**Hand-over note after the customer visit**

The customer is a small instrument maker that sells to cell-biology labs from a catalogue. These labs spin samples in sucrose gradients, then empty the tubes by hand and blur the bands. They need a density gradient fractionation station: a bench set that empties a spun tube layer by layer, records its UV absorbance on a paper chart and collects the fractions in test tubes. Sales are put at 120 a year.

What it must do:
- Take thin-wall polypropylene centrifuge tubes, 14 mm across and 50 to 100 mm long, usually 95. They are thrown away after the run. Other diameters will follow, and must not need a new instrument.
- Fill at least 80 glass test tubes, 13 x 100 mm, in one unattended run, with up to 10 g in each. Moving to the next tube may take 5 s.
- Pass at least 5 ml/min, with 60 % sucrose as the heaviest liquid. The liquid path is rated at 1 bar.
- Read at 254 or 280 nm, as the user chooses.
- Use the labs' chart paper: 122 mm wide, 100 mm grid, holes every 10 mm in two rows 113.5 mm apart.

Where it stands:
- On 600 mm of bench, 550 mm deep, with cupboards 800 mm above.
- 32 kg at most.
- 230 V, 75 W in all, to IEC 61010-1. Syrup gets spilt and glass breaks; no liquid may reach the mains.
- Liquid feed, fraction collection and recording must each work alone, and come out for repair while the rest stays.

Labs pay about 9,000 dollars, so parts and assembly should stay under 3,600. The maker has a machine and sheet-metal shop and two assemblers. There is money for one large production tool and a few small ones.

The designer's answer:

**Keeping the layers in order**

The bands must leave the tube as they lie in it. Dripping them out through a hole in the bottom sends the heaviest syrup first through the narrowest passage. Sucking from the top needs a driven probe that follows the surface down 100 mm. I push a denser liquid in at the bottom instead: the light layers stay on top and rise through a cone into the UV cell. The tubes are thrown away, so a needle may pierce them from below.

The cone narrows at 45 degrees from 35 to 7.5 mm. A rubber collar fills the rest of it and grips the tube just under its rim. Another tube diameter then needs a new collar and ring, not a new cell.

**Four places round one shelf**

One large case would be simplest to wire, but a fault in it would take everything away. I make separate pump, collector and detector cases, each with its own mains inlet and 12 V supply. The detector stands on the bench under a shelf. Collector and piercer stand on the shelf, and the pump hangs on a mast behind them.

The shelf is 19 mm plywood, 500 mm wide. At 470 mm the optical unit would overhang its side by 13 mm, where it can be knocked; at 500 it stands 2 mm inside. Flat 3 mm steel would weigh 0.51 m2 x 3 mm x 7.85 = 12.0 kg against 6.6 kg, and bring the station to about 33 kg. With some 14 kg spread over its 462 mm span, the board sees 137 x 462 / 8 / 26,800 = 0.3 MPa. The 8 mm dowels matter more: 19 mm leaves 5.5 mm of wood on each side of them.

The masts are 19 mm stainless bar, the same bar as the piercer's guide rods. The pump's moment of about 2 N m gives 2,000 / 673 = 3 MPa. They end 660 mm above the bench: with masts to 697 the pump would reach 799 as it leaves, 1 mm under the cupboards. The drop head's rod ends at 563, so that the pump's feet pass over it on the way out to the front. The pump can be clamped up to 56 mm above its usual place.

**Piercing without jamming**

The carriage slides on two rods 46 mm behind the needle. With friction of 0.25, a guide shorter than 2 x 0.25 x 46 = 23 mm would jam. The 13 mm carriage plate alone would do so, and therefore it holds acetal bushes 37 mm long.

A cap on a thread of 3 mm pitch raises the needle 12 mm in four turns. Flats on the needle's hub keep it from turning, so the feed line does not twist. A sprung rubber septum seals the puncture.

With the carriage down, 120 mm is free between the collar's nut and the septum holder, enough to slip in a 100 mm tube. It rises 70 mm above its place for a 95 mm tube; a 50 mm tube needs 45.

**A pump that the syrup never touches**

A 60 ml syringe would need refilling after four tubes, at 12.3 ml each. A peristaltic pump draws from a bottle. The feed tube has a 1.6 mm bore and runs at a radius of 19.8 mm: 2.0 mm2 x 124 mm is 0.25 ml a turn, or about 0.24 after the rollers' pinch. At 30 rpm that is 7 ml/min.

A 60 rpm, 0.5 N m gear motor drives the rotor through 26 and 52 teeth, which gives 1.0 N m before losses. The 0.5 A fuse allows about 0.65 N m continuously. What three squeezed tubes need must be measured. The rotor runs in two 626 bearings. Two wire bails hold the acetal shoe down, each with an estimated 47 N, and open by thumb.

**Ninety-six tubes in a small tray**

A turntable with one ring of 80 tubes, even at a 15 mm pitch, is 382 + 13 = 395 mm across. Beside the 144 mm piercer it takes 539 of the 600 mm and leaves its middle empty; a second ring needs a moving drop head. I use racks of six that circulate on 162 x 216 mm: 16 racks, 96 tubes.

One motor turns four fingers through mitre gears. Each turn moves a rack by one tube, and every sixth also shifts the rows. Sixteen full racks weigh about 2.3 kg. With friction of 0.3 that is 6.8 N, and 0.15 N m at the 22 mm fingers; the drive is rated at 0.45 N m. At 20 rpm a step takes 3 s. A red rack with magnets stops the run.

**Light, reference and pen**

A mercury lamp stands inside a turret with two pairs of filters, so a quarter turn changes from 254 to 280 nm. One beam crosses 5 mm of liquid and then a level slit 1 mm high; the other goes to a reference diode, so lamp drift cancels. The housing is three milled aluminium blocks. The outer two pull off, and the lamp then goes out.

The pen's motor gives 8 N mm x 5 = 40 N mm on the drum, or 1.9 N on the cord before losses; the nib presses with 0.2 N. The chart roller has 11 pins a side at 10 mm. A clutch lets the user wind paper by hand against about 4 N.

**Where the money goes**

At 120 a year most pieces are turned, milled or cut from sheet. The covers' cut edges are broken before paint: sharp ones would shed it and cut hands. Racks come to 16 x 120 = 1,920 a year, so they get the one large tool: an injection mould for polypropylene, with draft on the walls, run in cream and red. Septum and collar take small rubber moulds. Post holder, drop head and funnels are sintered nylon, which needs no tool. One 12 V supply and one foot serve throughout, and piercer and mast clamp share one thumbscrew.

**Syrup and mains**

The pump's tube bed is a trough with a spout at the side, and a hood covers the supply below. In the collector, two funnels under the finger slots lead spills out through the floor. From there they can reach the detector: the shelf has no rim or drain yet, and the cables over its rear edge run down to the detector's sockets without a drip loop. Both must be added before the spill test. Its supply stands on 6 mm spacers under a sloping roof. Mains goes no further than the supplies. Outside plugs have 3, 4 or 5 pins by purpose, so none fits a socket of another kind.

If the pump stalls, its controller cuts the driver half a second after the last encoder pulse; the fuse backs it up.

**Building and reaching it**

The assemblers glue and screw the shelf, bolt on the masts and build each unit by itself. The piercer goes on the shelf first. Then the lamp block is clamped to its cell, and the outer blocks close round it. Pump, collector and detector follow, and are plugged together. The paper platen draws out to the front, and the lamp comes out with its block's floor, once the block is off the cell: only 10 to 14 mm is free below it there.

**Check against the brief**

- Tubes of 14 mm, 50 to 100 long: met. Other diameters: not shown yet; the cell can stay, but their collars and rings are still to be designed.
- 80 test tubes: met, 96, or 90 if the run ends as the red rack arrives. 10 g in each: missed for layers under about 1.007 g/ml, as a tube of 11.4 mm bore holds 9.9 ml to the brim. The customer must say whether smaller fractions will do there; that answer isn't in yet. Tube change within 5 s: met, 3 s.
- 5 ml/min: 7 by calculation; to be tested with 60 % sucrose, where I estimate 0.5 bar. 1 bar rating: to be tested.
- 254 and 280 nm: met, with a pair of filters for each. Chart paper: met, with room for 122 mm, pins 113.5 mm apart at 10 mm pitch, and 100 mm of pen travel.
- Width 600: met, 522, or about 550 with a bail swung open. Depth 550: met, about 470 over knobs and cables. Height 800: met, 660 at the masts and 712 with the pump clamped at the top.
- 32 kg: met, 28.
- 75 W: met; with the pump at its 1.6 A limit the loads add up to about 3.35 A x 12 V = 40 W, which leaves room for the supplies' losses.
- IEC 61010-1 and spills: to be tested, once the shelf has its rim or drain and the cables their drip loops.
- Units that work alone and come out: met. Collector and detector draw out to the front. The pump, unplugged and with its feed line off, leaves its mast with its top at 660 + 102 = 762 mm, 38 below the cupboards, and its feet at 660 - 80 = 580 mm, 17 above the drop head's rod.
- 3,600 dollars: not costed; parts and assembly hours have to be priced before release.

Weak spots:
- At its 1.6 A limit the pump's driver would lose about 3 W and pass its 150 °C limit. Its cooling is missed: the heat vias and copper under it have to be worked out, and the model has only the bare board. Until then the half-second cut-off has to protect it.
- The detector board's ground is missed too: it needs more stitching, whose places have to be worked out in a layout that the model doesn't have. Two pairs of like plugs there are kept apart only by the lengths of their leads; one of each pair must change to another size or key.
- The rack's gate is missed: its place has to be worked out with the toolmaker, so that the thin walls fill and the rack stays straight. The model has no gate.

design.py (build123d, millimetres) builds the pieces and their assembly, and ends with product, the parts list, where each made piece names the folder of its shop programs. Its other words: bodies: what moves as one, the first standing still; show: about six seconds of the product at work; yearly: how many are made in a year; spec: the ratings, loads, sizes and flows of such a product; tools: tool points with their payload. Part 1 of 6:

FILE: design.py
"""Density gradient fractionation station: shelf, tube piercer, optical unit, pump, fraction collector and detector."""

import math

from build123d import *


UP, DOWN, LEFT, RIGHT, FRONT, BACK = (0, 0, 1), (0, 0, -1), (-1, 0, 0), (1, 0, 0), (0, -1, 0), (0, 1, 0)
SIDES = (-1, 1)
CUT = Mode.SUBTRACT

# Shop standards
SHEET, BEND_R = 1.5, 1.5
BEND_OUT = SHEET + BEND_R
RELIEF = 2  # beside a bent tab
PITCH = {3: 0.5, 4: 0.7, 5: 0.8, 6: 1, 8: 1.25}
CLEAR = {3: 3.4, 4: 4.5, 5: 5.5, 6: 6.6, 8: 9}
FLAT_HEAD = {3: 6.72, 4: 8.96, 6: 13.44}  # ISO 10642
TICK_W, TICK_L, TICK_DEEP = 0.3, 2.5, 0.3
BACKLASH = 0.1  # in modules

# Bought parts
FOOT_D, FOOT_H, FOOT_SEAT = 18, 10, 2.8
STANDOFF_D, STANDOFF_L, STANDOFF_END, CLINCH_D, STUD_D = 4.2, 8, 3, 4.2, 3  # self-clinching, M3
CORD = 1.5  # of the O-rings
SQUEEZED = 0.8 * CORD
CROSS_PIN_D = 2  # spring pins, ISO 8752
PCB, PCB_HOLE = 1.6, 3.2
INLET_CUT, INLET_DEPTH, INLET_Z, INLET_SWITCH_Y = (27.5, 47.5), 24, 31, 14  # IEC 60320 C14 with fuse drawer and two-pole switch
INLET_PINS = [(-7, -15.5), (7, -15.5), (0, -11.5)]  # live, neutral and earth
INLET_POLES = [(x, INLET_SWITCH_Y + y) for y in (-3.5, 3.5) for x in (-4, 4)]  # the switch's two inputs, then its two outputs
ROCKER_CUT = (19.2, 13)
SLIDER_CUT, SLIDER_POLE, SLIDER_PITCH = (21, 5), 4.5, 3
SOCKET_HOLE, LAMP_HOLE, FUSE_HOLE, BUTTON_HOLE = 12, 6.5, 12.5, 11
LINK_PINS, SENSOR_PINS, OPTICS_PINS = 3, 4, 5  # a plug fits only the sockets of its own kind
POT_BUSH, SELECTOR_BUSH, CONTROL_SHAFT, CONTROL_L = 7, 10, 6, 20
POT_KEY, SELECTOR_KEY, KEY_HOLE, CONTROL_PIN_D, CONTROL_PIN_L = 7.8, 7.8, 2.8, 1.2, 4
LOCK_WASHER_T, TAG_T, TAG_BEND, TAG_EYE = 0.4, 0.3, 4.5, 6
EARTH_M, EARTH_BESIDE, EARTH_Z, EARTH_WASHER_T, EARTH_NUT_T, RING_T, RING_WIRE = 4, 32, 16, 0.5, 3.2, 0.75, (11, 0, 1.65)
EARTH_RINGS = [Pos(0, 0, EARTH_WASHER_T + k * (RING_T + EARTH_NUT_T)) * Rot(0, 0, turn) for k, turn in enumerate((65, 115))]  # the inlet's wire lies lowest, under a nut of its own
SUPPLY_L, SUPPLY_W, SUPPLY_H, SUPPLY_HOLES = 78, 51, 28, 27.5
MOTOR_D, MOTOR_OFF, MOTOR_BOSS, MOTOR_SHAFT_L, MOTOR_THREAD_L, MOTOR_SINK = 37, 7, 12, 21, 4, 1
MOTOR_HOLES = [(15.5 * math.cos(math.radians(a)), 15.5 * math.sin(math.radians(a)) - MOTOR_OFF) for a in (30, 150, 210, 330)]


def at(x, y, z, way=UP):
    """A place whose z axis points the given way; on an upright face its y axis points up."""
    across = (-way[1], way[0], 0) if way[0] or way[1] else (1, 0, 0)
    return Plane((x, y, z), x_dir=across, z_dir=way).location


def corners(x, y):
    return [(a * x, b * y) for a in SIDES for b in SIDES]


def behind(place, t=SHEET):
    """The far face of a sheet, where a nut sits for the screw at this place."""
    return place * at(0, 0, -t, DOWN)


def earth_place(inlet):
    """Where the earth stud stands on the inside of a rear wall, beside its inlet."""
    return at(inlet.position.X - EARTH_BESIDE, inlet.position.Y - SHEET, EARTH_Z, FRONT)


# Shelf and masts
SHELF_W, SHELF_D, SIDE_H, SHELF_TOP, BOARD = 500, 445, 290, 233, 19
SPAN = SHELF_W - 2 * BOARD
BRACE_Y, BRACE_Z, BRACE_H = 430, 78, 100
DOWEL_D, DOWEL_L, DOWEL_IN_SIDE = 8, 30, 12
SHELF_DOWELS = [(y, SHELF_TOP - BOARD / 2) for y in (40, 150, 260, 370)]
BRACE_DOWELS = [(BRACE_Y, BRACE_Z + s * 32) for s in SIDES]
WOOD_SCREW_L = 50
SHELF_SCREWS, SCREW_CAP_D, SCREW_CAP_T = [(y, SHELF_TOP - BOARD / 2) for y in (60, 230)], 12, 1
MAST_D, MAST_X, MAST_Y, MAST_TOP = 19, 198, 405, 660  # the pump lifts off under cupboards at 800
MAST_SOCKET_D, MAST_SOCKET_H, MAST_SOCKET_FLOOR = 32, 55, 6
MAST_L = MAST_TOP - SHELF_TOP - MAST_SOCKET_FLOOR
MAST_THREAD_L, MAST_WASHER_T = 18, 2

# Tube piercer; its origin is on the shelf, under the needle
PIERCER = Pos(136, 78, SHELF_TOP)
BASE_W, BASE_Y, BASE_T, BASE_R = 144, (-73, 117), 9.5, 6
BASE_TOP = FOOT_H + BASE_T
BASE_FEET = [(s * 58, y) for s in SIDES for y in (-59, 103)]
NAME_PLATE, NAME_PLATE_Y = (74, 16, 1), -46
ROD_D, ROD_X, ROD_Y, ROD_L, ROD_THREAD_L = 19, 25.4, 46, 265.5, 14
RODS = [(s * ROD_X, ROD_Y) for s in SIDES]
TOP_W, TOP_Y, TOP_T = 80, (-34, 62), 4
CELL_Z = BASE_TOP + ROD_L + TOP_T
TOP_Z = BASE_TOP + ROD_L
CARRIAGE_Z, CARRIAGE_T, CARRIAGE_W, CARRIAGE_D = 142, 13, 106, 38
NOSE_W, NOSE_Y, NOSE_R = 44, -14, 12
BUSH_D, BUSH_L, BUSH_GRIP = 32, 37, 0.08
THUMB_D, THUMB_T, THUMB_L = 19, 5, 29
NECK_D, COLUMN_M, COLUMN_PITCH, COLUMN_L, SPIGOT_M, SPIGOT_L, STEM_D = 16, 28, 3, 32, 20, 8, 6
CAP_D, CAP_H, CAP_FLOOR, CAP_Z, CAP_RELIEF = 45, 36, 4, -50, 6  # the piercing head's heights count from the carriage's underside
NEEDLE_STROKE, NEEDLE_D, NEEDLE_L, NEEDLE_IN = 12, 2, 50, 6
HUB_Z, HUB_TOP, HUB_FOOT_D, DISC_D, DISC_T = CAP_Z + CAP_FLOOR, 38, 7, 16, 2
LUER_Z, LUER_WASHER_T, LUER_L, ELBOW_L, BARB_Z, BARB_END = CAP_Z - 1, 0.8, 13.5, 19, -17, 10
STEM_FLATS, KEYED_L = 5, 20  # the hub's stem slides in a broached bore, and can't turn with the cap
BUFFER_Z, BUFFER_D, BUFFER_L, BUFFER_PIN_L = 57, 8, 7, 16  # behind the rods; they catch the carriage 3 before the Luer elbow meets the base
CARRIAGE_DOWN = BASE_TOP + BUFFER_Z + BUFFER_D / 2 + (BUSH_L - CARRIAGE_T) / 2 - CARRIAGE_Z
HOLDER_D, HOLDER_H, MOAT_D, MOAT_DEEP = 45, 32, 41, 4
SEAT_D, SEAT_H, SEAT_UNDER, SEAT_LIFT, DISH_D, DISH_DEEP = 34, 17, 2, 5, 30, 3.5
SEAT_Z = CARRIAGE_T + SPIGOT_L + SEAT_UNDER
SEPTUM_D, SEPTUM_T = 10, 3
KEEPER_Z, SEAT_GROOVE_D = 18.5, 28.5  # a screw keeps the seat in its holder
SPRING_D, SPRING_WIRE, SPRING_FITTED, SPRING_FREE = 17, 1.4, 10.5, 16.5
# Flow cell; its origin is on the top plate
CELL_M, CELL_PITCH, CELL_DROP, FLANGE_D, FLANGE_T = 44, 1.5, 26, 53, 4
CELL_NECK, CELL_WAIST, CELL_TOP_D, CELL_TOP = 23.5, 19, 18, 64
CELL_BLOCK_Z, WINDOW_Z = (30, 48.5), 39
CONE_D, RISER_D, RISER_TOP, CELL_BORE, LIGHT_PATH, LIGHT_D = 35, 7.5, 24, 4, 5, 5.5
CONE_TOP = (CONE_D - RISER_D) / 2 - CELL_DROP
WINDOW_M, WINDOW_THREAD_L, WINDOW_D, WINDOW_T, WINDOW_NUT_T = 14, 5, 12.7, 2, 4.5
APERTURE_T, APERTURE_WEB, GLAND, SLIT = 2.5, 0.5, 2, (5, 1)
PORT_WAY, PORT_X, PORT_DEEP, PORT_SEAL = (-math.sqrt(0.5), 0, math.sqrt(0.5)), -18, 9, 11.75
PORT = Pos(PORT_X, 0, FLANGE_T) * Rot(0, -45, 0)
LOCK_NUT_D, LOCK_NUT_T, COLLAR_NUT_D, COLLAR_NUT_H, COLLAR_NUT_LIP = 54, 7, 49, 15.5, 2
COLLAR_D, COLLAR_T, COLLAR_SQUEEZE, COLLAR_RING_T = 40, 2, 0.3, 1.5
COLLAR_Z = COLLAR_SQUEEZE - CELL_DROP - COLLAR_T
SPIN_TUBE_D, SPIN_TUBE_L = 14, 95
RIM_Z = (CONE_D - SPIN_TUBE_D) / 2 - CELL_DROP  # where the tube's rim meets the cone
SPIN_TUBE_Z = CELL_Z + RIM_Z - SPIN_TUBE_L
COLLAR_H, COLLAR_LIP, COLLAR_GRIP = RIM_Z - 1 - COLLAR_Z, 3, 0.2
FITTING_D, FITTING_H, FITTING_NUT_H, FITTING_STUD, OUTLET_D = 13, 9, 11, 11, 3.2
OUTLET_THREAD_L = FITTING_STUD + 1.5

# Optical unit; its origin is on the cell's axis, at the underside
OPTIC_RISE, OPTIC_H, OPTIC_Y = 14, 50, (-44, 86)
OPTIC = PIERCER * Pos(0, 0, CELL_Z + OPTIC_RISE)
SAMPLE_X, LAMP_X, REFERENCE_X = (-44, 0), (0, 67), (67, 112)
BEAM_Z, BEAM_D, DIODE_D, DIODE_L = WINDOW_Z - OPTIC_RISE, 8, 9.2, 6
DIODE_SEAT, DIODE_LIP = 10.5, 0.5  # a sleeve keeps each can off the grounded housing
NOTCH, NOTCH_Z = CELL_NECK / 2 + 0.1, (CELL_BLOCK_Z[0] - OPTIC_RISE - 0.2, CELL_BLOCK_Z[1] - OPTIC_RISE)
SADDLE_L, SADDLE_W, SADDLE_Z, SADDLE_SLIT, SADDLE_SCREW = 13, 32, (38, 46), 0.5, 12.5  # the clamp that holds the lamp block on the cell
SADDLE_ROOM = ((-SADDLE_L - 3.5, 0), (-SADDLE_W / 2 - 1, SADDLE_W / 2 + 1), (SADDLE_Z[0] - 1, SADDLE_Z[1] + 1))
OPTIC_ROOF, OPTIC_WALL, OPTIC_END, OPTIC_R = 4, 4, 8, 6.5
OPTIC_ROOM = (SHEET, OPTIC_H - OPTIC_ROOF)
OPTIC_PINS, OPTIC_PIN_Z = (-39, 81), 40
SEAM_Y, SEAM_WAYS, SEAM_CUT, SEAM_SEAT, SEAM_DEPTH = 50, 8, (18, 9), (23, 14, OPTIC_WALL - SHEET), 8  # a connector in each mating face: no wire crosses a seam
STRIP_SCREW, STRIP_T, STRIP_TAG = 12, 5, 2
CLIP_ROOT, CLIP_ARM, CLIP_H, CLIP_T, CLIP_SCREWS = 18, 26, 17, 5, (5, 13)
CATCH, CATCH_W, CATCH_L, CATCH_PLAY, BARB = 20, 8, 6, 0.2, 0.8  # behind the latches
TURRET_X, TURRET_D, TURRET_BORE, TURRET_FOOT, FILTER_T = 34, 28, 18, 12, 2
SHUTTER_X, SHUTTER_D, KNOB_STEM, WAVE_GAP = 81, 12, 12, 0.3
WAVE_D, WAVE_BORE, WAVE_T, WAVE_H, WAVE_SEAT = 12.6, 10, 0.2, 0.8, 13  # under the knobs
FILTER_KNOB_D, FILTER_KNOB_H, SHUTTER_KNOB_D, SHUTTER_KNOB_H, SHUTTER_LEVER = 27, 20, 16, 14, 27
KNOB_PIN_Z, FILTER_PIN_L, SHUTTER_PIN_L = 5.5, 24, 14  # a pin through each knob and its stem
STOP_R, STOP_D, STOP_L, STOP_PROUD = 10, 3, 6, 2.5  # under the filter knob
PREAMP, PREAMP_AT, PREAMP_HOLES = (46, 44), (33.5, 51), [(-18, -17), (18, 17)]
PREAMP_PLUGS = {"lead": (-7, 16), "sample": (-17, 3), "reference": (17, 3), "lamp": (12, -16)}
LEAD_EXIT, INVERTER, INVERTER_SIZE, INVERTER_HOLES, LEAD_Z = (-30, 66), (32, -28), (42, 15, 20), 16, 6
RELIEF_HOLE = 10  # panel hole, diameter
RELIEF_FLATS = 9  # panel hole, across its two flats
RELIEF_PANEL = 2  # thickest panel; the thinnest is 0.8
RELIEF_HEAD = 13  # head, largest width
RELIEF_HEAD_T = 5.6  # head stands out from the panel
RELIEF_LENGTH = 14  # length in all
RELIEF_CORD_W = 5  # cord width
RELIEF_CORD_H = 5  # cord height; equal to the width if round

# Peristaltic pump; its origin is the middle of the front panel's lower edge
PUMP_Z, PUMP_W, PUMP_D, PUMP_H, PUMP_HOOD = 484, 114, 147.5, 156, 7
CLAMP_Y, CLAMP_W, CLAMP_D, CLAMP_Z = 167, 40, 34, (70, 120)
VEE_X, VEE_R = -9, 6.5  # the thumbscrew wedges the mast into a vee of 40 degrees
PUMP = Pos(-MAST_X, MAST_Y - CLAMP_Y, PUMP_Z)
PUMP_HALF, PUMP_INSIDE = PUMP_W / 2 - SHEET, PUMP_H - SHEET
PUMP_FEET = [(s * 36, y) for y in (14, 134) for s in SIDES]
PUMP_COVER_SCREWS, PANEL_SCREWS = [(48, 24), (134, 15)], [(s * 15, 14) for s in SIDES]
CLAMP_SCREWS = [(s * 14, z) for s in SIDES for z in (78, 112)]
TIES = [(s * 34, 112) for s in SIDES]  # from the rear cheek to the wall beside the clamp
TIE_M = 4  # both threads, major diameter
TIE_PITCH = 0.7  # thread pitch
TIE_L = 30  # length of the hexagon, the height that it gives
TIE_STUD = 8  # stud length
TIE_AF = 7  # width across flats
TIE_DEPTH = 8  # female thread depth
DIAL_Z, DIAL_D, DIAL_GRIP, DIAL_H = 86, 38, 20, 21
PUMP_SLIDERS, PUMP_FUSE, PUMP_BUTTON, PUMP_LAMP = [(0, 50), (0, 32)], (38, 42), (38, 23), (-43, 23)
PUMP_INLET, PUMP_SOCKET = at(32, PUMP_D, INLET_Z, BACK), at(-22, PUMP_D, 26, BACK)  # a C13 cord, 34 wide, passes the mast
WELL, WELL_Z, CHEEK_T, CHEEK_LEG, CHEEK_ARCHES = (52, 108), 104, 8, 12, (44, 55)
WELL_Y = sum(WELL) / 2
ROTOR_Z, ROTOR_D, ROTOR_FLANGE, ROTOR_CORE, JOURNAL = 116, 40, 6, 16, 6
ROLLERS, ROLLER_D, ROLLER_PIN, PIN_SEAT = 6, 10, 4, 3.98
ROTOR_L = WELL[1] - WELL[0] - 2
BEARING_D, BEARING_W, BEARING_SEAT = 19, 6, 18.99  # 626, in an N7 seat
PUMP_TUBE_D, PUMP_TUBE_WALL, PUMP_TUBE_Y, PUMP_TUBE_Z, TRACK_R = 4.8, 0.8, (-12, 0, 12), 110.4, 21.4  # the outer tubes give 25 ml/min at full speed
FINE_TUBE_D = 3.2  # the middle one feeds the needle: 0.24 ml a turn, 7 ml/min and 0.5 bar at full speed
PUMP_TUBE_END, TUBE_STOP_D, TUBE_STOP_L, TUBE_NECK_L, COUPLING_END = 64, 8, 4, 10, 7
PINION_TEETH, WHEEL_TEETH, GEAR_Y, GEAR_W, GEAR_HUB = 26, 52, 122, 6, 6  # module 1
CROSS_PIN_L, CROSS_PIN_Y = 16, GEAR_Y + GEAR_W + GEAR_HUB / 2
PUMP_MOTOR_Z = ROTOR_Z - (PINION_TEETH + WHEEL_TEETH) / 2
BED_X, BED_Z, BED_SCREWS, TROUGH_Z = 38, (80, 118), [(47, 99), (47, 111)], (89, 90.5, 95.5)
BED_RIM, BED_SEAL_X, BED_SEAL_Z, BED_SEAL_R, BED_GROOVE = 3.5, 41.5, 92.5, 4, 2  # a cord seals each end of the bed to its cheek
SUMP_X, SUMP_Z, DRAIN, DRAIN_D, SPOUT_D, SPOUT_BORE, SPOUT_L = 23, 83, (20, 87.5), 8, 10, 6.5, 10
SHOE_Z, GAP_SCREW_X, GAP_SCREW_D, GAP_SCREW_H = 127, 46, 13, 15
LATCH_W, LATCH_Z, LATCH_T, LATCH_SCREWS = 28, (82, 103), 6, [(-7, 89), (7, 89)]
BAIL_D, BAIL_HALF, BAIL_OUT, BAIL_R, BAIL_Z, BAIL_FREE = 1.8, 19, 15, 3.5, 98, 4.5
BAIL_LOOP = (7, 5, 6)  # for the thumb: outward, half its width, upward
STRIKE_W, STRIKE_Z, STRIKE_LIP, STRIKE_SCREWS = 24, (127.5, 138), 0.45, [(-7, 131.5), (7, 131.5)]
BAIL_X = PUMP_W / 2 + BAIL_D / 2 + 0.1
BAIL_H = STRIKE_Z[1] + BAIL_D / 2 - BAIL_Z
PUMP_BOARD, PUMP_BOARD_Z, PUMP_BOARD_HOLES, SPACER_L = (78, 52), 124, corners(34, 21), 6
PUMP_PLUGS = {"supply": (23, -20), "motor": (-2, -20), "remote": (-23, -20), "panel": (0, 20)}
PUMP_SUPPLY = (-2, WELL_Y)
HOOD_T, HOOD_HALF, HOOD_Z, HOOD_SCREWS = 1, 42, 49.5, [(s * 49.5, WELL_Y) for s in SIDES]  # between the motor and the supply
PUMP_MOTOR = at(0, WELL[1], PUMP_MOTOR_Z, BACK)
PUMP_BOARD_AT = at(0, WELL[0] - CHEEK_T - SPACER_L, PUMP_BOARD_Z, FRONT)

# Fraction collector; its origin is the middle of the floor's front edge
COLLECTOR = Pos(-42, -3, SHELF_TOP + FOOT_H)
CASE_W, CASE_D, CASE_H, LIP_H, LEDGE = 210, 300, 94.5, 22.5, 10
CASE_HALF, CASE_INSIDE = CASE_W / 2 - SHEET, CASE_H - SHEET
BROW_Y, BROW_Z, PANEL_LEAN, PANEL_L = 14, 80, 8, 61.5
PANEL = Pos(0, LEDGE, LIP_H) * Rot(90 - PANEL_LEAN, 0, 0)  # the sloping face: x to the right, y up the slope
CASE_FEET, CASE_SCREWS = [(s * 80, y) for s in SIDES for y in (14, 280)], [(55, 13), (250, 13)]
POWER_SWITCH = (-78, LIP_H / 2)
KEY_W, KEY_Y, KEYS, ARROW_W, ARROWS = 11, 15, (-76, -51, 31, 79), 7, [(-24, 10.5), (-5, 10.5)]
PANEL_LAMPS = [(-81, 25), (-81, 32), *[(19, 26 + 6 * k) for k in range(3)], *[(62, 13 + 6 * k) for k in range(5)]]
DISPLAY, DISPLAY_AT, OVERLAY_T, PANEL_LAMP_D = (36, 14), (-14, 27), 0.15, 3
KEY_H, KEY_CAP_H = STANDOFF_L - 0.1, 3.5  # keys, lamps and display end just behind the overlay
KEY_BOARD, KEY_BOARD_Y, KEY_BOARD_HOLES = (194, 52), 30, [(x, y) for x in (-92, -10, 92) for y in (-17, 22)]
KEY_BOARD_PLUGS = {"supply": (-78, -20), "home": (-62, -20), "motor": (-38, -20), "detector": (11, -20), "pump": (31, -20), "end": (50, -20), "drops": (70, -20)}
LINK_CORES_OFF = -1  # the leads to detector and pump take the first three ways of four-way JST PH plugs, too wide for the sensors' three-way sockets
KEY_BOARD_AT = PANEL * Pos(0, KEY_BOARD_Y, -STANDOFF_L) * Rot(0, 180, 0)
CASE_INLET, CASE_SOCKETS = at(62, CASE_D, INLET_Z, BACK), [at(x, CASE_D, 30, BACK) for x in (-60, -30)]
SIDE_SOCKETS, CASE_SUPPLY, SUPPLY_RISE = [at(-CASE_W / 2, y, 14, LEFT) for y in (125, 165)], (54, 226), 6  # the supply stands clear of a wet floor
ROOF_X, ROOF_Y, ROOF_Z, ROOF_LEAN, ROOF_FLANGE, ROOF_SCREWS = (12, 100), 196, 59.5, 8, 18, [at(x, CASE_D, 70, BACK) for x in (26, 86)]  # over inlet and supply
EAVES_OUT, EAVES_H = 3.5, 12  # the cover's rear edge turns down over the wall
RACK_PITCH, RACK_TUBES, COLUMNS, RACK_PLAY = 18, 6, 9, 0.2
RACK_L, RACK_H, RACK_DECK, RACK_SKIRT, RACK_WALL, RACK_R, DRAFT = RACK_TUBES * RACK_PITCH, 71, 24, 6, 1.7, 6, 0.5
TEST_TUBE_D, TEST_TUBE_L = 13, 100
LANE_X, TRANSIT = (COLUMNS - 1) / 2 * RACK_PITCH, 2 * RACK_PITCH
TRAY_Y, TRAY_Z, TRAY_W, TRAY_L, TRAY_T, TRAY_DEEP = 150, 90, 200, 260, 8, 3
TRAY = COLLECTOR * Pos(0, TRAY_Y, TRAY_Z)  # the middle of the floor on which the racks slide
TRAY_UNDER, TRAY_SCREWS = TRAY_DEEP - TRAY_T, corners(92, 123)
TRAY_STUDS, TRAY_STUD_M, TRAY_WASHER_T = corners(TRAY_SCREWS[-1][0], 41) + [(0, s * TRAY_SCREWS[-1][1]) for s in SIDES], 4, 0.8  # flush in the cover
TRAY_SEAL, TRAY_SEAL_R, TRAY_CORD, TRAY_GROOVE = (171, 226), 9, 3, (4, 2)  # between the tray's rim and the cover
SHAFT_Z, SHAFT_D, FINGER_R, FINGER_T, FINGER_TIP, FINGER_HUB = -17, 6, 22, 3, 1.5, 14
FINGER_EDGE, FINGER_FACE, FINGER_BACK = 5, 30, 70  # the hook's two straight edges: their length, and their angles to the blade
LUG = math.sqrt(FINGER_R ** 2 - SHAFT_Z ** 2) - RACK_PITCH  # where a finger leaves the next lug's face
KEEL_X, KEEL_Y, LUG_T = 6.5, 6.5, 2.2
LANE_FINGER_X, ROW_X, ROW_FINGER_Y = LANE_X + 3.5, LANE_X - KEEL_X + LUG, RACK_L / 2 - KEEL_Y
MITRE_TEETH, MITRE_BACK, MITRE_SCREW, SHAFT_START = 20, 19, 15.5, 7.5
BLOCK_W, BLOCK_SCREW, HANGER_SUNK = 22, 7.5, 0.3
BLOCK_L = ROW_X - 2 * MITRE_BACK - 0.4
BRACKET_Y, BRACKET_T, BRACKET_W, BRACKET_SCREW = 23, 6, 46, 19
SHUTTLE_MOTOR = at(0, BRACKET_Y + BRACKET_T, SHAFT_Z, FRONT)
HOME_SENSOR = (LANE_FINGER_X, 28)
FUNNEL_AT, FUNNEL_MOUTH, FUNNEL_Z, FUNNEL_NECK, FUNNEL_WALL, FUNNEL_SCREW = (61, -15), (48, 86), (20, 48), 14, 2.5, 14  # under each pair of finger slots
FUNNELS = [Pos(0, TRAY_Y) * Rot(0, 0, turn) * Pos(*FUNNEL_AT) for turn in (0, 180)]
SPIKE_X, SPIKE_D, SPIKE_H, MAGNET_D, MAGNET_H = 6, 3.2, 8, 5, 5
POST_X, POST_Y, POST_D, POST_Z, POST_TOP = -113, 147, 8, 83, 320  # the pump passes over the rod on its way out
POST_PLATE_Y, POST_PLATE_Z, POST_SCREWS = (92, 189), 47, [(POST_Y + s * 11, 86) for s in SIDES]
POST_STAY = (-91, POST_Y)  # a third screw, from under the tray
END_SENSOR, END_SENSOR_L, LEAD_WAY, LEAD_BEND = (-LANE_X - 12, POST_Y - 8, 116), 14, 6, 14
LEAD_X = POST_X - 6
HOLDER_TOP, SLEEVE_D, SLEEVE_TOP, POST_KNOB_Z, HEAD_KNOB_Z = 144, 12.5, 178, 103, 15
DROP_AT, DROP_Z, DROP_H, DROP_W, DROP_CAP_D, DROP_BORE = (-LANE_X, TRAY_Y - RACK_PITCH / 2), 229, 21, 36, 24, 14
KNOB_NUT, KNOB_NUT_SEAT = (7, 3.2), 8.7  # ISO 4032 M4, and from the rod's axis to the wall that it bears on

# Absorbance detector; its origin is the middle of the front panel's lower edge
DETECTOR = Pos(-7, 12, FOOT_H)
BOX_W, BOX_D, BOX_H, BOX_HOOD = 286, 320, 160, 9
BOX_HALF, BOX_INSIDE = BOX_W / 2 - SHEET, BOX_H - SHEET
BOX_FEET, BOX_SCREWS = corners(130, 135), [(70, 11), (260, 11)]
OPENING_X, OPENING_Z = (-125, 15.5), (19, 139)
LEFT_ROW, RIGHT_ROW, KNOB_D, TRIM_KNOB_D, KNOB_H = 50, 106, 17, 12, 22
SELECTORS, TRIMMERS = [(RIGHT_ROW, 94), (LEFT_ROW, 27), (RIGHT_ROW, 27)], [(LEFT_ROW, 94), (LEFT_ROW, 59)]
LAMP_SWITCH, FILTER_SWITCH, BOX_LAMPS = (LEFT_ROW, 128), (105, 135.5), [(64, 128), (RIGHT_ROW, 61)]
SELECTOR_D, SELECTOR_DEPTH, SELECTOR_BOARD, SELECTOR_OFF = 26, 14.5, (46, 30), -8  # each switch carries a board with its resistor ladder
SELECTOR_PINS = [(r * math.cos(math.radians(a)), r * math.sin(math.radians(a))) for r, a in [*((10.75, 15 + 30 * k) for k in range(12)), (5, 15)]]  # twelve ways, and the pole
SELECTOR_PLUG, SELECTOR_BOARD_AT = (18, 0), at(-SELECTOR_OFF, 0, -SELECTOR_DEPTH, DOWN)
BOX_INLET, BOX_SOCKETS, BOX_SUPPLY = at(-90, BOX_D, INLET_Z, BACK), [at(x, BOX_D, 40, BACK) for x in (60, 100)], (-70, 235)
MAIN_BOARD, MAIN_BOARD_AT, MAIN_BOARD_HOLES = (96, 130), (82, 135), corners(43, 60)
MAIN_PLUGS = {"supply": (-28, 57), "collector": (-8, 57), "optics": (18, 57), "chart": (-40, -30), "pen motor": (-40, 0), "pen position": (-40, 25), "controls": (-15, -57), "lamps": (20, -57)}
CHART_X, PAPER_W, PAPER_T, PAPER_END, PEN_TRAVEL, PEN_AT = -59, 122, 0.1, 17, 100, 10
FRAME_X, FRAME_T, FRAME_D, FRAME_H, FRAME_NOSE, FRAME_SCREWS = (-122.5, 13), 2, 160, BOX_INSIDE - 2, -9, (30, 140)
FRAME_SPAN = FRAME_X[1] - FRAME_X[0]
ROLL_Y, ROLL_Z, ROLL_HALF, SPROCKET_T, SPROCKET_PINS, SPROCKET_SEAT = 10, 96, 56, 1.5, 11, 12
PAPER_PITCH = 10  # of the chart's perforations
ROLL_D = round(SPROCKET_PINS * PAPER_PITCH / math.pi - PAPER_T, 1)
BUSH_SEAT, BUSH_FLANGE, SPROCKET_SCREWS, STEP_BORE, SERVO_BORE = 8, 1, (-11, 13), (3.05, 5.05), 2.98  # the uneven screws keep both sprockets in step
CHART_MODULE, THUMB_TEETH, STEP_TEETH, THUMB_X, THUMB_W = 0.8, 40, 20, 6, 5
STEPPER_Y, STEPPER_OFF, STEPPER_EARS = ROLL_Y + CHART_MODULE * (THUMB_TEETH + STEP_TEETH) / 2, 8, 17.5
STEPPER = at(FRAME_X[1] + FRAME_T, STEPPER_Y, ROLL_Z, LEFT) * Rot(0, 0, -90)
CLUTCH_D, CLUTCH_FLANGE, CLUTCH_GROOVE, CLUTCH_WAVE, SHIM_T, CIRCLIP_T = 8, 14, 7.6, 0.8, 0.5, 0.8  # the pinion slips at 33 N mm, 4 N on the thumbwheel
CIRCLIP_Z = -CLUTCH_WAVE - SHIM_T - CIRCLIP_T
FRAME_ROD_D, PEN_Z, PEN_RODS = 5, 130, (20, 36)
SPINDLE, SPINDLE_D, SPINDLE_END_D, SPINDLE_FLANGE, PAPER_ROLL_D = (48, 46), 12, 8, 18, 50
PEN_W, PEN_D, PEN_SEAT, PEN_MOUTH, PEN_JAW_T, PEN_TOP = 14, 6, 5.92, 5.4, 2, 138
PEN_TIP = ROLL_Z + ROLL_D / 2 + 0.02 + PAPER_T
SLIDE_X, SLIDE_Z, SLIDE_END, PEN_STOP_L = (-11, 19), (125, 135), 46, 2.5  # the carriage's long bearing
PIVOT_Y, PIVOT_Z, PIVOT_D, PIVOT_LUG, ARM_Z, JAWS_Z = 27, 141.5, 2, (6, 5), (139, 144), 128  # the pen's holder rocks on the carriage
PEN_SPRING_D, PEN_SPRING_WIRE, PEN_SPRING_FITTED, PEN_SPRING_FREE, PEN_SPRING_Z = 3.25, 0.25, 8, 12, 134  # 0.2 N at the nib
LIFT_Y, LIFT_ANGLE, LIFT_MAGNET, LIFT_PIN = 42, 10.6, (4, 2), (4, 6)  # a magnet holds the lifted pen 3 off the paper
TEAR_Z, TEAR_H, TEAR_Y, TEAR_SCREW_Y, PLATEN_Y, PLATEN_Z = 88, 8, -12, -4, -7, (20, 76)
PLATEN_PLAY, PLATEN_ARM, PLATEN_STUDS = 0.3, (74, 60), [(8, 21), (66, 21)]
GUARD_Y, GUARD_Z, GUARD_SCREWS = (78, 98), (7, 100), [(90, 25), (90, 80)]
DECK_Y, DECK_Z, DECK_SCREWS = (47, 150), 118, [(75, 108), (135, 108)]
IDLER_X, IDLER_Y, IDLER_D, DRUM_Y, DRUM_D, CORD_HOLE = 56, 54, 10, 100, 42, 19.5
PEN_MODULE, DRUM_TEETH, SERVO_TEETH, DRUM_Z, DRUM_GEAR_W = 0.5, 90, 18, 122, 4
SERVO_X = CHART_X + PEN_MODULE * (DRUM_TEETH + SERVO_TEETH) / 2
FEEDBACK_D, FEEDBACK_DEPTH, FEEDBACK_PINS = 22, 13, [(x, -6) for x in (-5, 0, 5)]
DRUM_TURN = 28  # with the pen at PEN_AT, the potentiometer stands so far from the middle of its 340 degrees
DRUM, DRUM_TOP = DETECTOR * Pos(CHART_X, DRUM_Y, DRUM_Z) * Rot(0, 0, DRUM_TURN), PEN_Z - DRUM_Z + 2.5
CORD_SCREW, SPRING_ANCHOR, ANCHOR_D, ANCHOR_L, ANCHOR_IN = (-6.5, -11.5), (17, 0), 2.5, 12, 7  # on the drum's top
CORD_SPRING_D, CORD_SPRING_WIRE, CORD_SPRING_FITTED, CORD_SPRING_FREE = 4.5, 0.5, 18, 12.5  # 4.7 N in the cord
CORD_SPRING_Z = CORD_SPRING_D / 2 + 0.1
CORD_SPRING = at(*SPRING_ANCHOR, DRUM_TOP + CORD_SPRING_Z, (-SPRING_ANCHOR[0], -CORD_HOLE - SPRING_ANCHOR[1], 0)) * Pos(0, 0, ANCHOR_D / 2)  # from the anchor toward the cord's hole


def block(x, y, z, mode=Mode.ADD):
    """A box between three pairs of coordinates."""
    with Locations((sum(x) / 2, sum(y) / 2, sum(z) / 2)):
        Box(abs(x[1] - x[0]), abs(y[1] - y[0]), abs(z[1] - z[0]), mode=mode)


def slab(x, y, z, radius, mode=Mode.ADD, taper=0):
    """A box with round upright corners, drawn at z[0] and extruded to z[1]."""
    with BuildSketch(Plane.XY.offset(z[0])) as plan:
        with Locations((sum(x) / 2, sum(y) / 2)):
            RectangleRounded(abs(x[1] - x[0]), abs(y[1] - y[0]), radius) if radius else Rectangle(abs(x[1] - x[0]), abs(y[1] - y[0]))
    extrude(plan.sketch, amount=z[1] - z[0], taper=taper, mode=mode)


def turned(*outline, mode=Mode.ADD):
    """Revolves an outline of (diameter, z) about Z; a third number chamfers that corner."""
    corners = [Vector(p[0] / 2, 0, p[1]) for p in outline]
    points = []
    for k, (corner, p) in enumerate(zip(corners, outline)):
        beside = (corners[k - 1], corners[(k + 1) % len(corners)])
        points += [corner + (other - corner).normalized() * p[2] for other in beside] if len(p) > 2 else [corner]
    revolve(Face(Wire.make_polygon(points)), Axis.Z, mode=mode)


def rod(d, z0, z1, edge=0, mode=Mode.ADD):
    """A cylinder along Z, chamfered at both ends by edge."""
    ends = (edge,) if edge else ()
    turned((0, z0), (d, z0, *ends), (d, z1, *ends), (0, z1), mode=mode)


def sink(places, *outline):
    """Cuts a turned outline, which runs down from z = 0, at each place."""
    with BuildPart() as tool:
        turned((0, 0), *outline)
    with Locations(*places):
        add(tool.part, mode=CUT)


def bored(places, d, depth):
    sink(places, (d, 0), (d, -depth), (0, -depth))


def drilled(places, d, depth):
    sink(places, (d, 0), (d, -depth), (0, -depth - 0.3 * d))


def tapped(places, m, depth):
    """A blind thread; the tap drill runs three pitches deeper."""
    core, end = m - PITCH[m], depth + 3 * PITCH[m]
    sink(places, (m, 0), (m, -depth), (core, -depth), (core, -end), (0, -end - 0.3 * core))


def countersunk(places, m, depth, below=0):
    """below: how far the head lies under the face."""
    cone = (FLAT_HEAD[m] - CLEAR[m]) / 2 + below
    sink(places, (CLEAR[m] + 2 * cone, 0), (CLEAR[m], -cone), (CLEAR[m], -depth), (0, -depth))


def motor_seat(place, t):
    """The holes for a gear motor whose face lies at this place, on a plate of thickness t."""
    bored([place * Pos(0, 0, t)], MOTOR_BOSS + 0.3, t)
    sink([place * Pos(x, y, t) for x, y in MOTOR_HOLES], (6, 0), (6, -MOTOR_SINK), (CLEAR[3], -MOTOR_SINK), (CLEAR[3], -t), (0, -t))


def pierced(places, size, depth=SHEET):
    """A round (diameter) or square-cornered (width, height) opening through a sheet."""
    with Locations(*places):
        if isinstance(size, tuple):
            Box(*size, depth, align=(Align.CENTER, Align.CENTER, Align.MAX), mode=CUT)
        else:
            Cylinder(size / 2, depth, align=(Align.CENTER, Align.CENTER, Align.MAX), mode=CUT)


def ticks(place, radius, count, sweep):
    """Engraves a dial's scale, centred on twelve o'clock."""
    for k in range(count):
        with Locations(place * Rot(0, 0, sweep * (k / (count - 1) - 0.5)) * Pos(0, radius + TICK_L / 2)):
            Box(TICK_W, TICK_L, 2 * TICK_DEEP, mode=CUT)


def flutes(count, d, cutter, deep, z):
    """Finger grooves along a round grip."""
    with Locations((0, 0, sum(z) / 2)):
        with PolarLocations(d / 2 + cutter / 2 - deep, count, 180 / count):
            Cylinder(cutter / 2, abs(z[1] - z[0]), mode=CUT)


def folded(plane, line, span, t=SHEET, r=BEND_R):
    """Bent sheet: line is one face of its section in the plane, the metal lies to the left of it, span runs along the plane's normal."""
    near = [Vector(*p) for p in line]
    normals = [Vector(a.Y - b.Y, b.X - a.X).normalized() for a, b in zip(near, near[1:])]
    mitres = [normals[0], *((a + b) / (1 + a.dot(b)) for a, b in zip(normals, normals[1:])), normals[-1]]
    far = [p + m * t for p, m in zip(near, mitres)]
    with BuildSketch() as section:
        add(Face(Wire.make_polygon(far[::-1] + near)))
        for k in range(1, len(near) - 1):
            to_left = normals[k - 1].cross(normals[k]).Z > 0
            for corner, radius in ((near[k], r + t if to_left else r), (far[k], r if to_left else r + t)):
                fillet(section.vertices().sort_by_distance(corner)[0], radius)
    extrude(plane.offset(span[0]) * section.sketch, amount=span[1] - span[0], dir=plane.z_dir)


def side_tabs(half, spans, high):
    """Tabs bent up from both edges of a floor on z = 0, each between two reliefs."""
    for y0, y1 in spans:
        for s in SIDES:
            block((s * (half - BEND_OUT - 1), s * half), (y0 - RELIEF, y1 + RELIEF), (0, SHEET), CUT)
        folded(Plane.XZ, [(-half, high), (-half, 0), (half, 0), (half, high)], (-y1, -y0))


def teeth(module, count, z):
    """Involute spur teeth, 20 degrees, the first one on +x."""
    pitch = module * count / 2
    base, root, tip = pitch * math.cos(math.radians(20)), pitch - 1.25 * module, pitch + module
    involute = lambda r: math.tan(a := math.acos(min(base / r, 1))) - a
    half = lambda r: (math.pi - BACKLASH) / (2 * count) + involute(pitch) - involute(r)
    point = lambda r, a: Vector(r * math.cos(a), r * math.sin(a), z[0])
    foot, edges = max(base, root), []
    for k in range(count):
        middle, step = 2 * math.pi * k / count, 2 * math.pi / count
        for s in SIDES:
            edges.append(Edge.make_three_point_arc(*(point(r, middle + s * half(r)) for r in (foot, (foot + tip) / 2, tip))))
            if foot > root:
                edges.append(Edge.make_line(point(root, middle + s * half(foot)), point(foot, middle + s * half(foot))))
        edges.append(Edge.make_line(point(tip, middle - half(tip)), point(tip, middle + half(tip))))
        edges.append(Edge.make_line(point(root, middle + half(foot)), point(root, middle + step - half(foot))))
    extrude(Face(Wire(edges)), amount=z[1] - z[0], dir=UP)


def circuit_board(size, holes, d=PCB_HOLE):
    with BuildPart() as board:
        slab((-size[0] / 2, size[0] / 2), (-size[1] / 2, size[1] / 2), (0, PCB), 2)
        pierced([Pos(x, y, PCB) for x, y in holes], d, PCB)
    return board.part


# Standard parts


def hex_socket(across, top, depth):
    with BuildSketch(Plane.XY.offset(top)) as socket:
        RegularPolygon(across / 2, 6, major_radius=False)
    extrude(socket.sketch, amount=-depth, mode=CUT)


def cross_recess(width, top, depth):
    for x, y in ((width / 2, width / 10), (width / 10, width / 2)):
        block((-x, x), (-y, y), (top - depth, top), CUT)


def pan_screw(m, length):
    with BuildPart() as screw:
        turned((0, -length), (m, -length, 0.12 * m), (m, 0), (1.87 * m, 0), (1.87 * m, 0.8 * m, 0.4 * m), (0, 0.8 * m))
        cross_recess(m, 0.8 * m, 0.45 * m)
    return screw.part


def cap_screw(m, length):
    head = {3: 5.5, 4: 7, 5: 8.5, 8: 13}[m]
    with BuildPart() as screw:
        turned((0, -length), (m, -length, 0.12 * m), (m, 0), (head, 0), (head, m, 0.1 * m), (0, m))
        hex_socket(0.75 * m, m, 0.55 * m)
    return screw.part


def flat_screw(m, length):
    with BuildPart() as screw:
        turned((0, -length), (m, -length, 0.1 * m), (m, (m - FLAT_HEAD[m]) / 2), (FLAT_HEAD[m], 0), (0, 0))
        hex_socket(0.65 * m, 0, 0.45 * m)
    return screw.part


def set_screw(length, m=3):
    with BuildPart() as screw:
        turned((0, -length), (m, -length, 0.12 * m), (m, 0), (0, 0))
        hex_socket(m / 2, 0, m / 2)
    return screw.part


def shoulder_screw(shoulder, thread):
    """Shoulder 4, thread M3; the shoulder seats on z = 0."""
    with BuildPart() as screw:
        turned((0, -thread), (3, -thread, 0.3), (3, 0), (3.97, 0), (3.97, shoulder), (7, shoulder), (7, shoulder + 3, 0.4), (0, shoulder + 3))
        hex_socket(2, shoulder + 3, 1.8)
    return screw.part


def ring(outside, bore, high):
    with BuildPart() as part:
        turned((bore, 0), (outside, 0), (outside, high), (bore, high))
    return part.part


def pin(d, length):
    with BuildPart() as part:
        rod(d, 0, length, 0.1 * d)
    return part.part


def hexagon(across, z0, z1):
    with BuildSketch(Plane.XY.offset(z0)) as section:
        RegularPolygon(across / 2, 6, major_radius=False)
    extrude(section.sketch, amount=z1 - z0)


def hex_nut(m, across, high):
    with BuildPart() as nut:
        hexagon(across, 0, high)
        rod(m, 0, high, mode=CUT)
    return nut.part


def lock_nut(m, across, body, high):
    with BuildPart() as nut:
        add(hex_nut(m, across, body))
        turned((m, body), (across - 0.5, body), (0.8 * across, high), (m, high))
    return nut.part


def spring_pin(length):
    with BuildPart() as tube:
        turned((1.2, 0), (CROSS_PIN_D, 0, 0.2), (CROSS_PIN_D, -length, 0.2), (1.2, -length))
        block((-0.12, 0.12), (-CROSS_PIN_D, 0), (-length, 0), CUT)
    return tube.part


def magnet(d, high):
    with BuildPart() as disc:
        rod(d, 0, high, 0.2)
    return disc.part


def wave_washer(outside, bore, t, high):
    """Three waves, at its working height."""
    rise, turns = (high - t) / 2, [math.radians(a) for a in range(0, 360, 10)]
    rims = [Edge.make_spline([(d / 2 * math.cos(a), d / 2 * math.sin(a), rise + rise * math.cos(3 * a)) for a in turns], periodic=True) for d in (bore, outside)]
    with BuildPart() as washer:
        extrude(Face.make_surface_from_curves(*rims), amount=t, dir=UP)
    return washer.part


def make_clinch_nut():
    with BuildPart() as nut:
        turned((3, -0.9), (CLINCH_D, -0.9), (CLINCH_D, 0), (6.3, 0), (6.3, 1.5), (3, 1.5))
    return nut.part


def clinch_stud(m, length):
    with BuildPart() as stud:
        turned((0, 0), (m, 0), (m, length, 0.12 * m), (0, length))
    return stud.part


def make_blind_standoff():
    """Its closed end is flush with the panel's face at z = 0, under the overlay."""
    with BuildPart() as standoff:
        rod(STANDOFF_D, 0, STANDOFF_L)
        rod(3, STANDOFF_END, STANDOFF_L, mode=CUT)
    return standoff.part


def o_ring(bore):
    with BuildPart() as seal:
        Torus((bore + CORD) / 2, CORD / 2)
    return seal.part


def sealing_cord(d, way):
    with BuildPart() as cord:
        with BuildSketch(Plane(way @ 0, z_dir=way % 0)):
            Circle(d / 2)
        sweep(path=way)
    return cord.part


def make_foot():
    with BuildPart() as foot:
        turned((3.3, 0), (FOOT_D, 0), (FOOT_D - 4, -FOOT_H, 1), (7, -FOOT_H), (7, -FOOT_SEAT), (3.3, -FOOT_SEAT))
    return foot.part


def barbs(half, wide):
    """Two snaps that spring out behind the panel."""
    for s in SIDES:
        section = Face(Wire.make_polygon([(s * (half - 0.8), 0, -SHEET), (s * (half + 0.5), 0, -SHEET), (s * (half - 0.8), 0, -SHEET - 5)]))
        extrude(section, amount=wide / 2, both=True)


def snap_in(cut, flange, high, depth, tabs):
    """The body of a panel part: its flange lies on z = 0, its tabs at the given (x, y) point to -z."""
    if isinstance(cut, tuple):
        slab((-flange[0] / 2, flange[0] / 2), (-flange[1] / 2, flange[1] / 2), (0, high), 1)
        block((0.15 - cut[0] / 2, cut[0] / 2 - 0.15), (0.15 - cut[1] / 2, cut[1] / 2 - 0.15), (-depth, 0))
        barbs(cut[0] / 2, cut[1] / 2)
    else:
        turned((0, -depth), (cut - 0.15, -depth), (cut - 0.15, 0), (flange, 0), (flange, high, 0.4), (0, high))
        barbs(cut / 2, cut / 4)
    for x, y in tabs:
        block((x - 0.4, x + 0.4), (y - 1.4, y + 1.4), (-depth - 6, -depth))


def make_inlet():
    with BuildPart() as inlet:
        snap_in(INLET_CUT, (31, 51.5), 3, INLET_DEPTH, INLET_PINS + INLET_POLES)
        with BuildSketch(Plane.XY.offset(3)):
            Polygon((-12.3, -21.8), (12.3, -21.8), (12.3, -10.2), (7.3, -5.2), (-7.3, -5.2), (-12.3, -10.2), align=None)
        extrude(amount=-16.5, mode=CUT)
        with Locations(*[(x, y, -6) for x, y in INLET_PINS]):
            Box(2, 4, 15)
        block((-12, 12), (-3.7, 4.3), (2, 3), CUT)  # fuse drawer
        block((-8, 8), (INLET_SWITCH_Y - 5.2, INLET_SWITCH_Y + 5.2), (-1, 3), CUT)  # the rocker's well
    return inlet.part


def make_ring_terminal():
    """Insulated crimp terminal, M4; its barrel points along +x."""
    with BuildPart() as terminal:
        rod(8, 0, RING_T)
        block((0, 8), (-1.4, 1.4), (0, RING_T))
        rod(4.3, 0, RING_T, mode=CUT)
        with Locations(at(*RING_WIRE, RIGHT) * Pos(0, 0, 1)):
            Cylinder(2.1, 10)
        bored([at(*RING_WIRE, RIGHT) * Pos(0, 0, 6)], 2, 6)
    return terminal.part


def make_solder_tag():
    with BuildPart() as tag:
        rod(5.5, 0, TAG_T)
        block((0, TAG_BEND), (-1.5, 1.5), (0, TAG_T))
        block((TAG_BEND - TAG_T, TAG_BEND), (-1.5, 1.5), (0, TAG_EYE + 1.5))
        rod(3.2, 0, 1, mode=CUT)
        pierced([at(TAG_BEND, 0, TAG_EYE, RIGHT)], 1.4, TAG_T)
    return tag.part


def make_rocker_housing():
    with BuildPart() as housing:
        snap_in(ROCKER_CUT, (21, 15), 2, 12.5, [(0, 0), (7, 0)])
        block((-8, 8), (-5.2, 5.2), (-2, 2), CUT)
    return housing.part

def make_rocker():
    with BuildPart() as rocker:
        with BuildSketch(Plane.XZ):
            Polygon((-7.9, -2), (7.9, -2), (7.9, 2.3), (0, 2.5), (-7.9, 5), align=None)
        extrude(amount=5.1, both=True)
    return rocker.part


def make_slide_switch():
    with BuildPart() as switch:
        snap_in(SLIDER_CUT, (23, 6.5), 1, 9, [(s * SLIDER_POLE + k * SLIDER_PITCH, 0) for s in SIDES for k in (-1, 0, 1)])
        block((-9, 9), (-2, 2), (0.2, 1), CUT)
        block((-4, 1), (-1.9, 1.9), (0.2, 4.5))
    return switch.part


def make_pilot_lamp():
    with BuildPart() as lamp:
        snap_in(LAMP_HOLE, 8, 1.5, 10, [(-1.5, 0), (1.5, 0)])
        with Locations((0, 0, 1.5)):
            Sphere(2.5)
    return lamp.part


def contacts(count):
    return [(2 * k - count + 1, 0) for k in range(count)]


def keyways(pins):
    """The place of the second key differs with the number of pins."""
    return Locations(Rot(0, 0, 0), Rot(0, 0, 45 * pins))


def keyed_socket(pins):
    with BuildPart() as socket:
        snap_in(SOCKET_HOLE, 15, 1.5, 12, contacts(pins))
        bored([Pos(0, 0, 1.5)], 9, 8)
        with keyways(pins):
            block((-1, 1), (3.5, 4.6), (-6.5, 1.5))
    return socket.part


def keyed_plug(pins):
    with BuildPart() as plug:
        turned((0, -6), (9, -6, 0.4), (9, 1.5), (12, 1.5), (12, 13), (7, 21), (0, 21))
        with keyways(pins):
            block((-1.1, 1.1), (3.4, 5), (-6, 1.5), CUT)
    return plug.part


def panel_control(d, depth, bush, key, pins=()):
    """Potentiometer or rotary switch: it seats on the panel's back at z = 0, and has pins at its rear or else three lugs that point to -y."""
    with BuildPart() as body:
        turned((0, -depth), (d, -depth, 0.8), (d, 0), (bush, 0), (bush, 6, 0.3), (CONTROL_SHAFT + 0.1, 6), (CONTROL_SHAFT + 0.1, -1.5), (0, -1.5))
        block((key - 0.45, key + 0.45), (-1.2, 1.2), (-1, SHEET))  # locating tab
        if pins:
            with Locations(*[(x, y, -depth - CONTROL_PIN_L / 2) for x, y in pins]):
                Cylinder(CONTROL_PIN_D / 2, CONTROL_PIN_L)
        else:
            for x in (-5, 0, 5):
                block((x - 1.1, x + 1.1), (-d / 2 - 8, 0), (-3.8, -3.3))
    return body.part


def make_control_shaft():
    with BuildPart() as shaft:
        rod(CONTROL_SHAFT, -1.4, CONTROL_L, 0.4)
        block((-4, 4), (1.5, 4), (CONTROL_L - 10, CONTROL_L), CUT)
    return shaft.part


def panel_nut(bush):
    with BuildPart() as nut:
        hexagon(bush + 2.4, SHEET, SHEET + 2)
        rod(bush, SHEET, SHEET + 2, mode=CUT)
    return nut.part


def knob_bore(room):
    """Room for the panel nut, and a D bore for the shaft."""
    rod(room, 0, 6.2, mode=CUT)
    with BuildSketch(Plane.XY.offset(CONTROL_L - 10)) as bore:
        Circle(CONTROL_SHAFT / 2)
        with Locations((0, 3.5)):
            Rectangle(8, 4, mode=CUT)
    extrude(bore.sketch, amount=10, mode=CUT)
    rod(CONTROL_SHAFT, 0, CONTROL_L - 10, mode=CUT)


def make_supply():
    edge = SUPPLY_L / 2 - 14
    with BuildPart() as supply:
        block((-SUPPLY_L / 2, edge), (-SUPPLY_W / 2, SUPPLY_W / 2), (0, SUPPLY_H))
        block((edge, SUPPLY_L / 2), (-SUPPLY_W / 2, SUPPLY_W / 2), (0, 3))
        block((edge, SUPPLY_L / 2 - 2), (-20, 20), (0, 15))
        for k in range(6):  # barriers between L, N, earth, minus and plus
            block((edge, SUPPLY_L / 2 - 2), (7.62 * (k - 2.5) - 0.75, 7.62 * (k - 2.5) + 0.75), (15, 23))
        bored([Pos(8 * i - 27, 8 * j - 12, SUPPLY_H) for i in range(6) for j in range(4)], 5, 1)
        bored([at(s * SUPPLY_HOLES, 0, 0, DOWN) for s in SIDES], 3, 3)
    return supply.part


def make_gear_motor():
    with BuildPart() as motor:
        with Locations((0, -MOTOR_OFF, -12)):
            Cylinder(MOTOR_D / 2, 24)
        for d, z0, z1 in ((34.5, -55, -24), (10, -57.5, -55), (32.5, -59, -57.5), (14, -68, -59)):  # can, bearing, encoder
            with Locations((0, -MOTOR_OFF, (z0 + z1) / 2)):
                Cylinder(d / 2, z1 - z0)
        block((-7.5, 7.5), (-21, -15), (-64.5, -59))  # six-way plug
        rod(MOTOR_BOSS, 0, 6)
        rod(6.06, -6, 6, mode=CUT)
        bored([Pos(x, y) for x, y in MOTOR_HOLES], 3, MOTOR_THREAD_L)
    return motor.part


def make_gear_motor_shaft():
    with BuildPart() as shaft:
        rod(6, -5.9, MOTOR_SHAFT_L, 0.5)
        block((-3, 3), (2.5, 3), (MOTOR_SHAFT_L - 12, MOTOR_SHAFT_L), CUT)
    return shaft.part


# Shelf and masts


def make_right_side():
    with BuildPart() as side:
        block((0, BOARD), (0, SHELF_D), (0, SIDE_H))
        bored([at(0, y, z, LEFT) for y, z in SHELF_DOWELS + BRACE_DOWELS], DOWEL_D, DOWEL_IN_SIDE + 1)
        sink([at(BOARD, y, z, RIGHT) for y, z in [(BRACE_Y, BRACE_Z), *SHELF_SCREWS]], (8, 0), (4.5, -1.75), (4.5, -BOARD), (0, -BOARD))
    return side.part


def make_left_side():
    with BuildPart() as side:
        add(mirror(make_right_side(), Plane.YZ, mode=Mode.PRIVATE))
    return side.part


def make_shelf_board():
    with BuildPart() as board:
        block((-SPAN / 2, SPAN / 2), (0, SHELF_D), (-BOARD, 0))
        bored([Pos(s * MAST_X, MAST_Y) for s in SIDES], CLEAR[8], BOARD)
        drilled([at(s * SPAN / 2, y, -BOARD / 2, (s, 0, 0)) for s in SIDES for y, _ in SHELF_DOWELS], DOWEL_D, DOWEL_L - DOWEL_IN_SIDE + 1)
        drilled([at(s * SPAN / 2, y, -BOARD / 2, (s, 0, 0)) for s in SIDES for y, _ in SHELF_SCREWS], 2.8, WOOD_SCREW_L - BOARD + 1)
    return board.part


def make_rear_brace():
    with BuildPart() as brace:
        Box(SPAN, BOARD, BRACE_H)
        for s in SIDES:
            drilled([at(s * SPAN / 2, 0, z - BRACE_Z, (s, 0, 0)) for _, z in BRACE_DOWELS], DOWEL_D, DOWEL_L - DOWEL_IN_SIDE + 1)
            drilled([at(s * SPAN / 2, 0, 0, (s, 0, 0))], 2.8, WOOD_SCREW_L - BOARD + 1)
    return brace.part


def make_mast():
    with BuildPart() as mast:
        rod(MAST_D, 0, MAST_L, 0.8)
        tapped([at(0, 0, 0, DOWN)], 8, MAST_THREAD_L)
    return mast.part


def make_mast_socket():
    bore = MAST_D + 0.1
    with BuildPart() as socket:
        turned((CLEAR[8], 0), (MAST_SOCKET_D, 0, 0.5), (MAST_SOCKET_D, MAST_SOCKET_H, 1), (bore, MAST_SOCKET_H, 0.5), (bore, MAST_SOCKET_FLOOR), (CLEAR[8], MAST_SOCKET_FLOOR))
    return socket.part


def make_wood_screw():
    with BuildPart() as screw:
        turned((0, -WOOD_SCREW_L), (4, 4.8 - WOOD_SCREW_L), (4, -2), (8, 0), (0, 0))
        cross_recess(4, 0, 2)
    return screw.part


def make_screw_cap():
    with BuildPart() as cap:
        turned((0, 0), (SCREW_CAP_D, 0), (SCREW_CAP_D, SCREW_CAP_T, 0.6), (0, SCREW_CAP_T))
    return cap.part


# Tube piercer


def make_piercer_base():
    with BuildPart() as base:
        slab((-BASE_W / 2, BASE_W / 2), BASE_Y, (0, BASE_T), BASE_R)
        countersunk([at(x, y, 0, DOWN) for x, y in RODS], 6, BASE_T)
        tapped([at(x, y, 0, DOWN) for x, y in BASE_FEET], 3, 5.8)
    return base.part


def make_name_plate():
    w, d, t = NAME_PLATE
    with BuildPart() as plate:
        slab((-w / 2, w / 2), (-d / 2, d / 2), (0, t), 1.5)
    return plate.part


def make_guide_rod():
    with BuildPart() as guide:
        rod(ROD_D, 0, ROD_L, 0.5)
        tapped([at(0, 0, 0, DOWN), at(0, 0, ROD_L)], 6, ROD_THREAD_L)
        drilled([at(0, ROD_D / 2, BUFFER_Z, BACK)], 3.98, BUFFER_PIN_L - BUFFER_L + 1)
    return guide.part
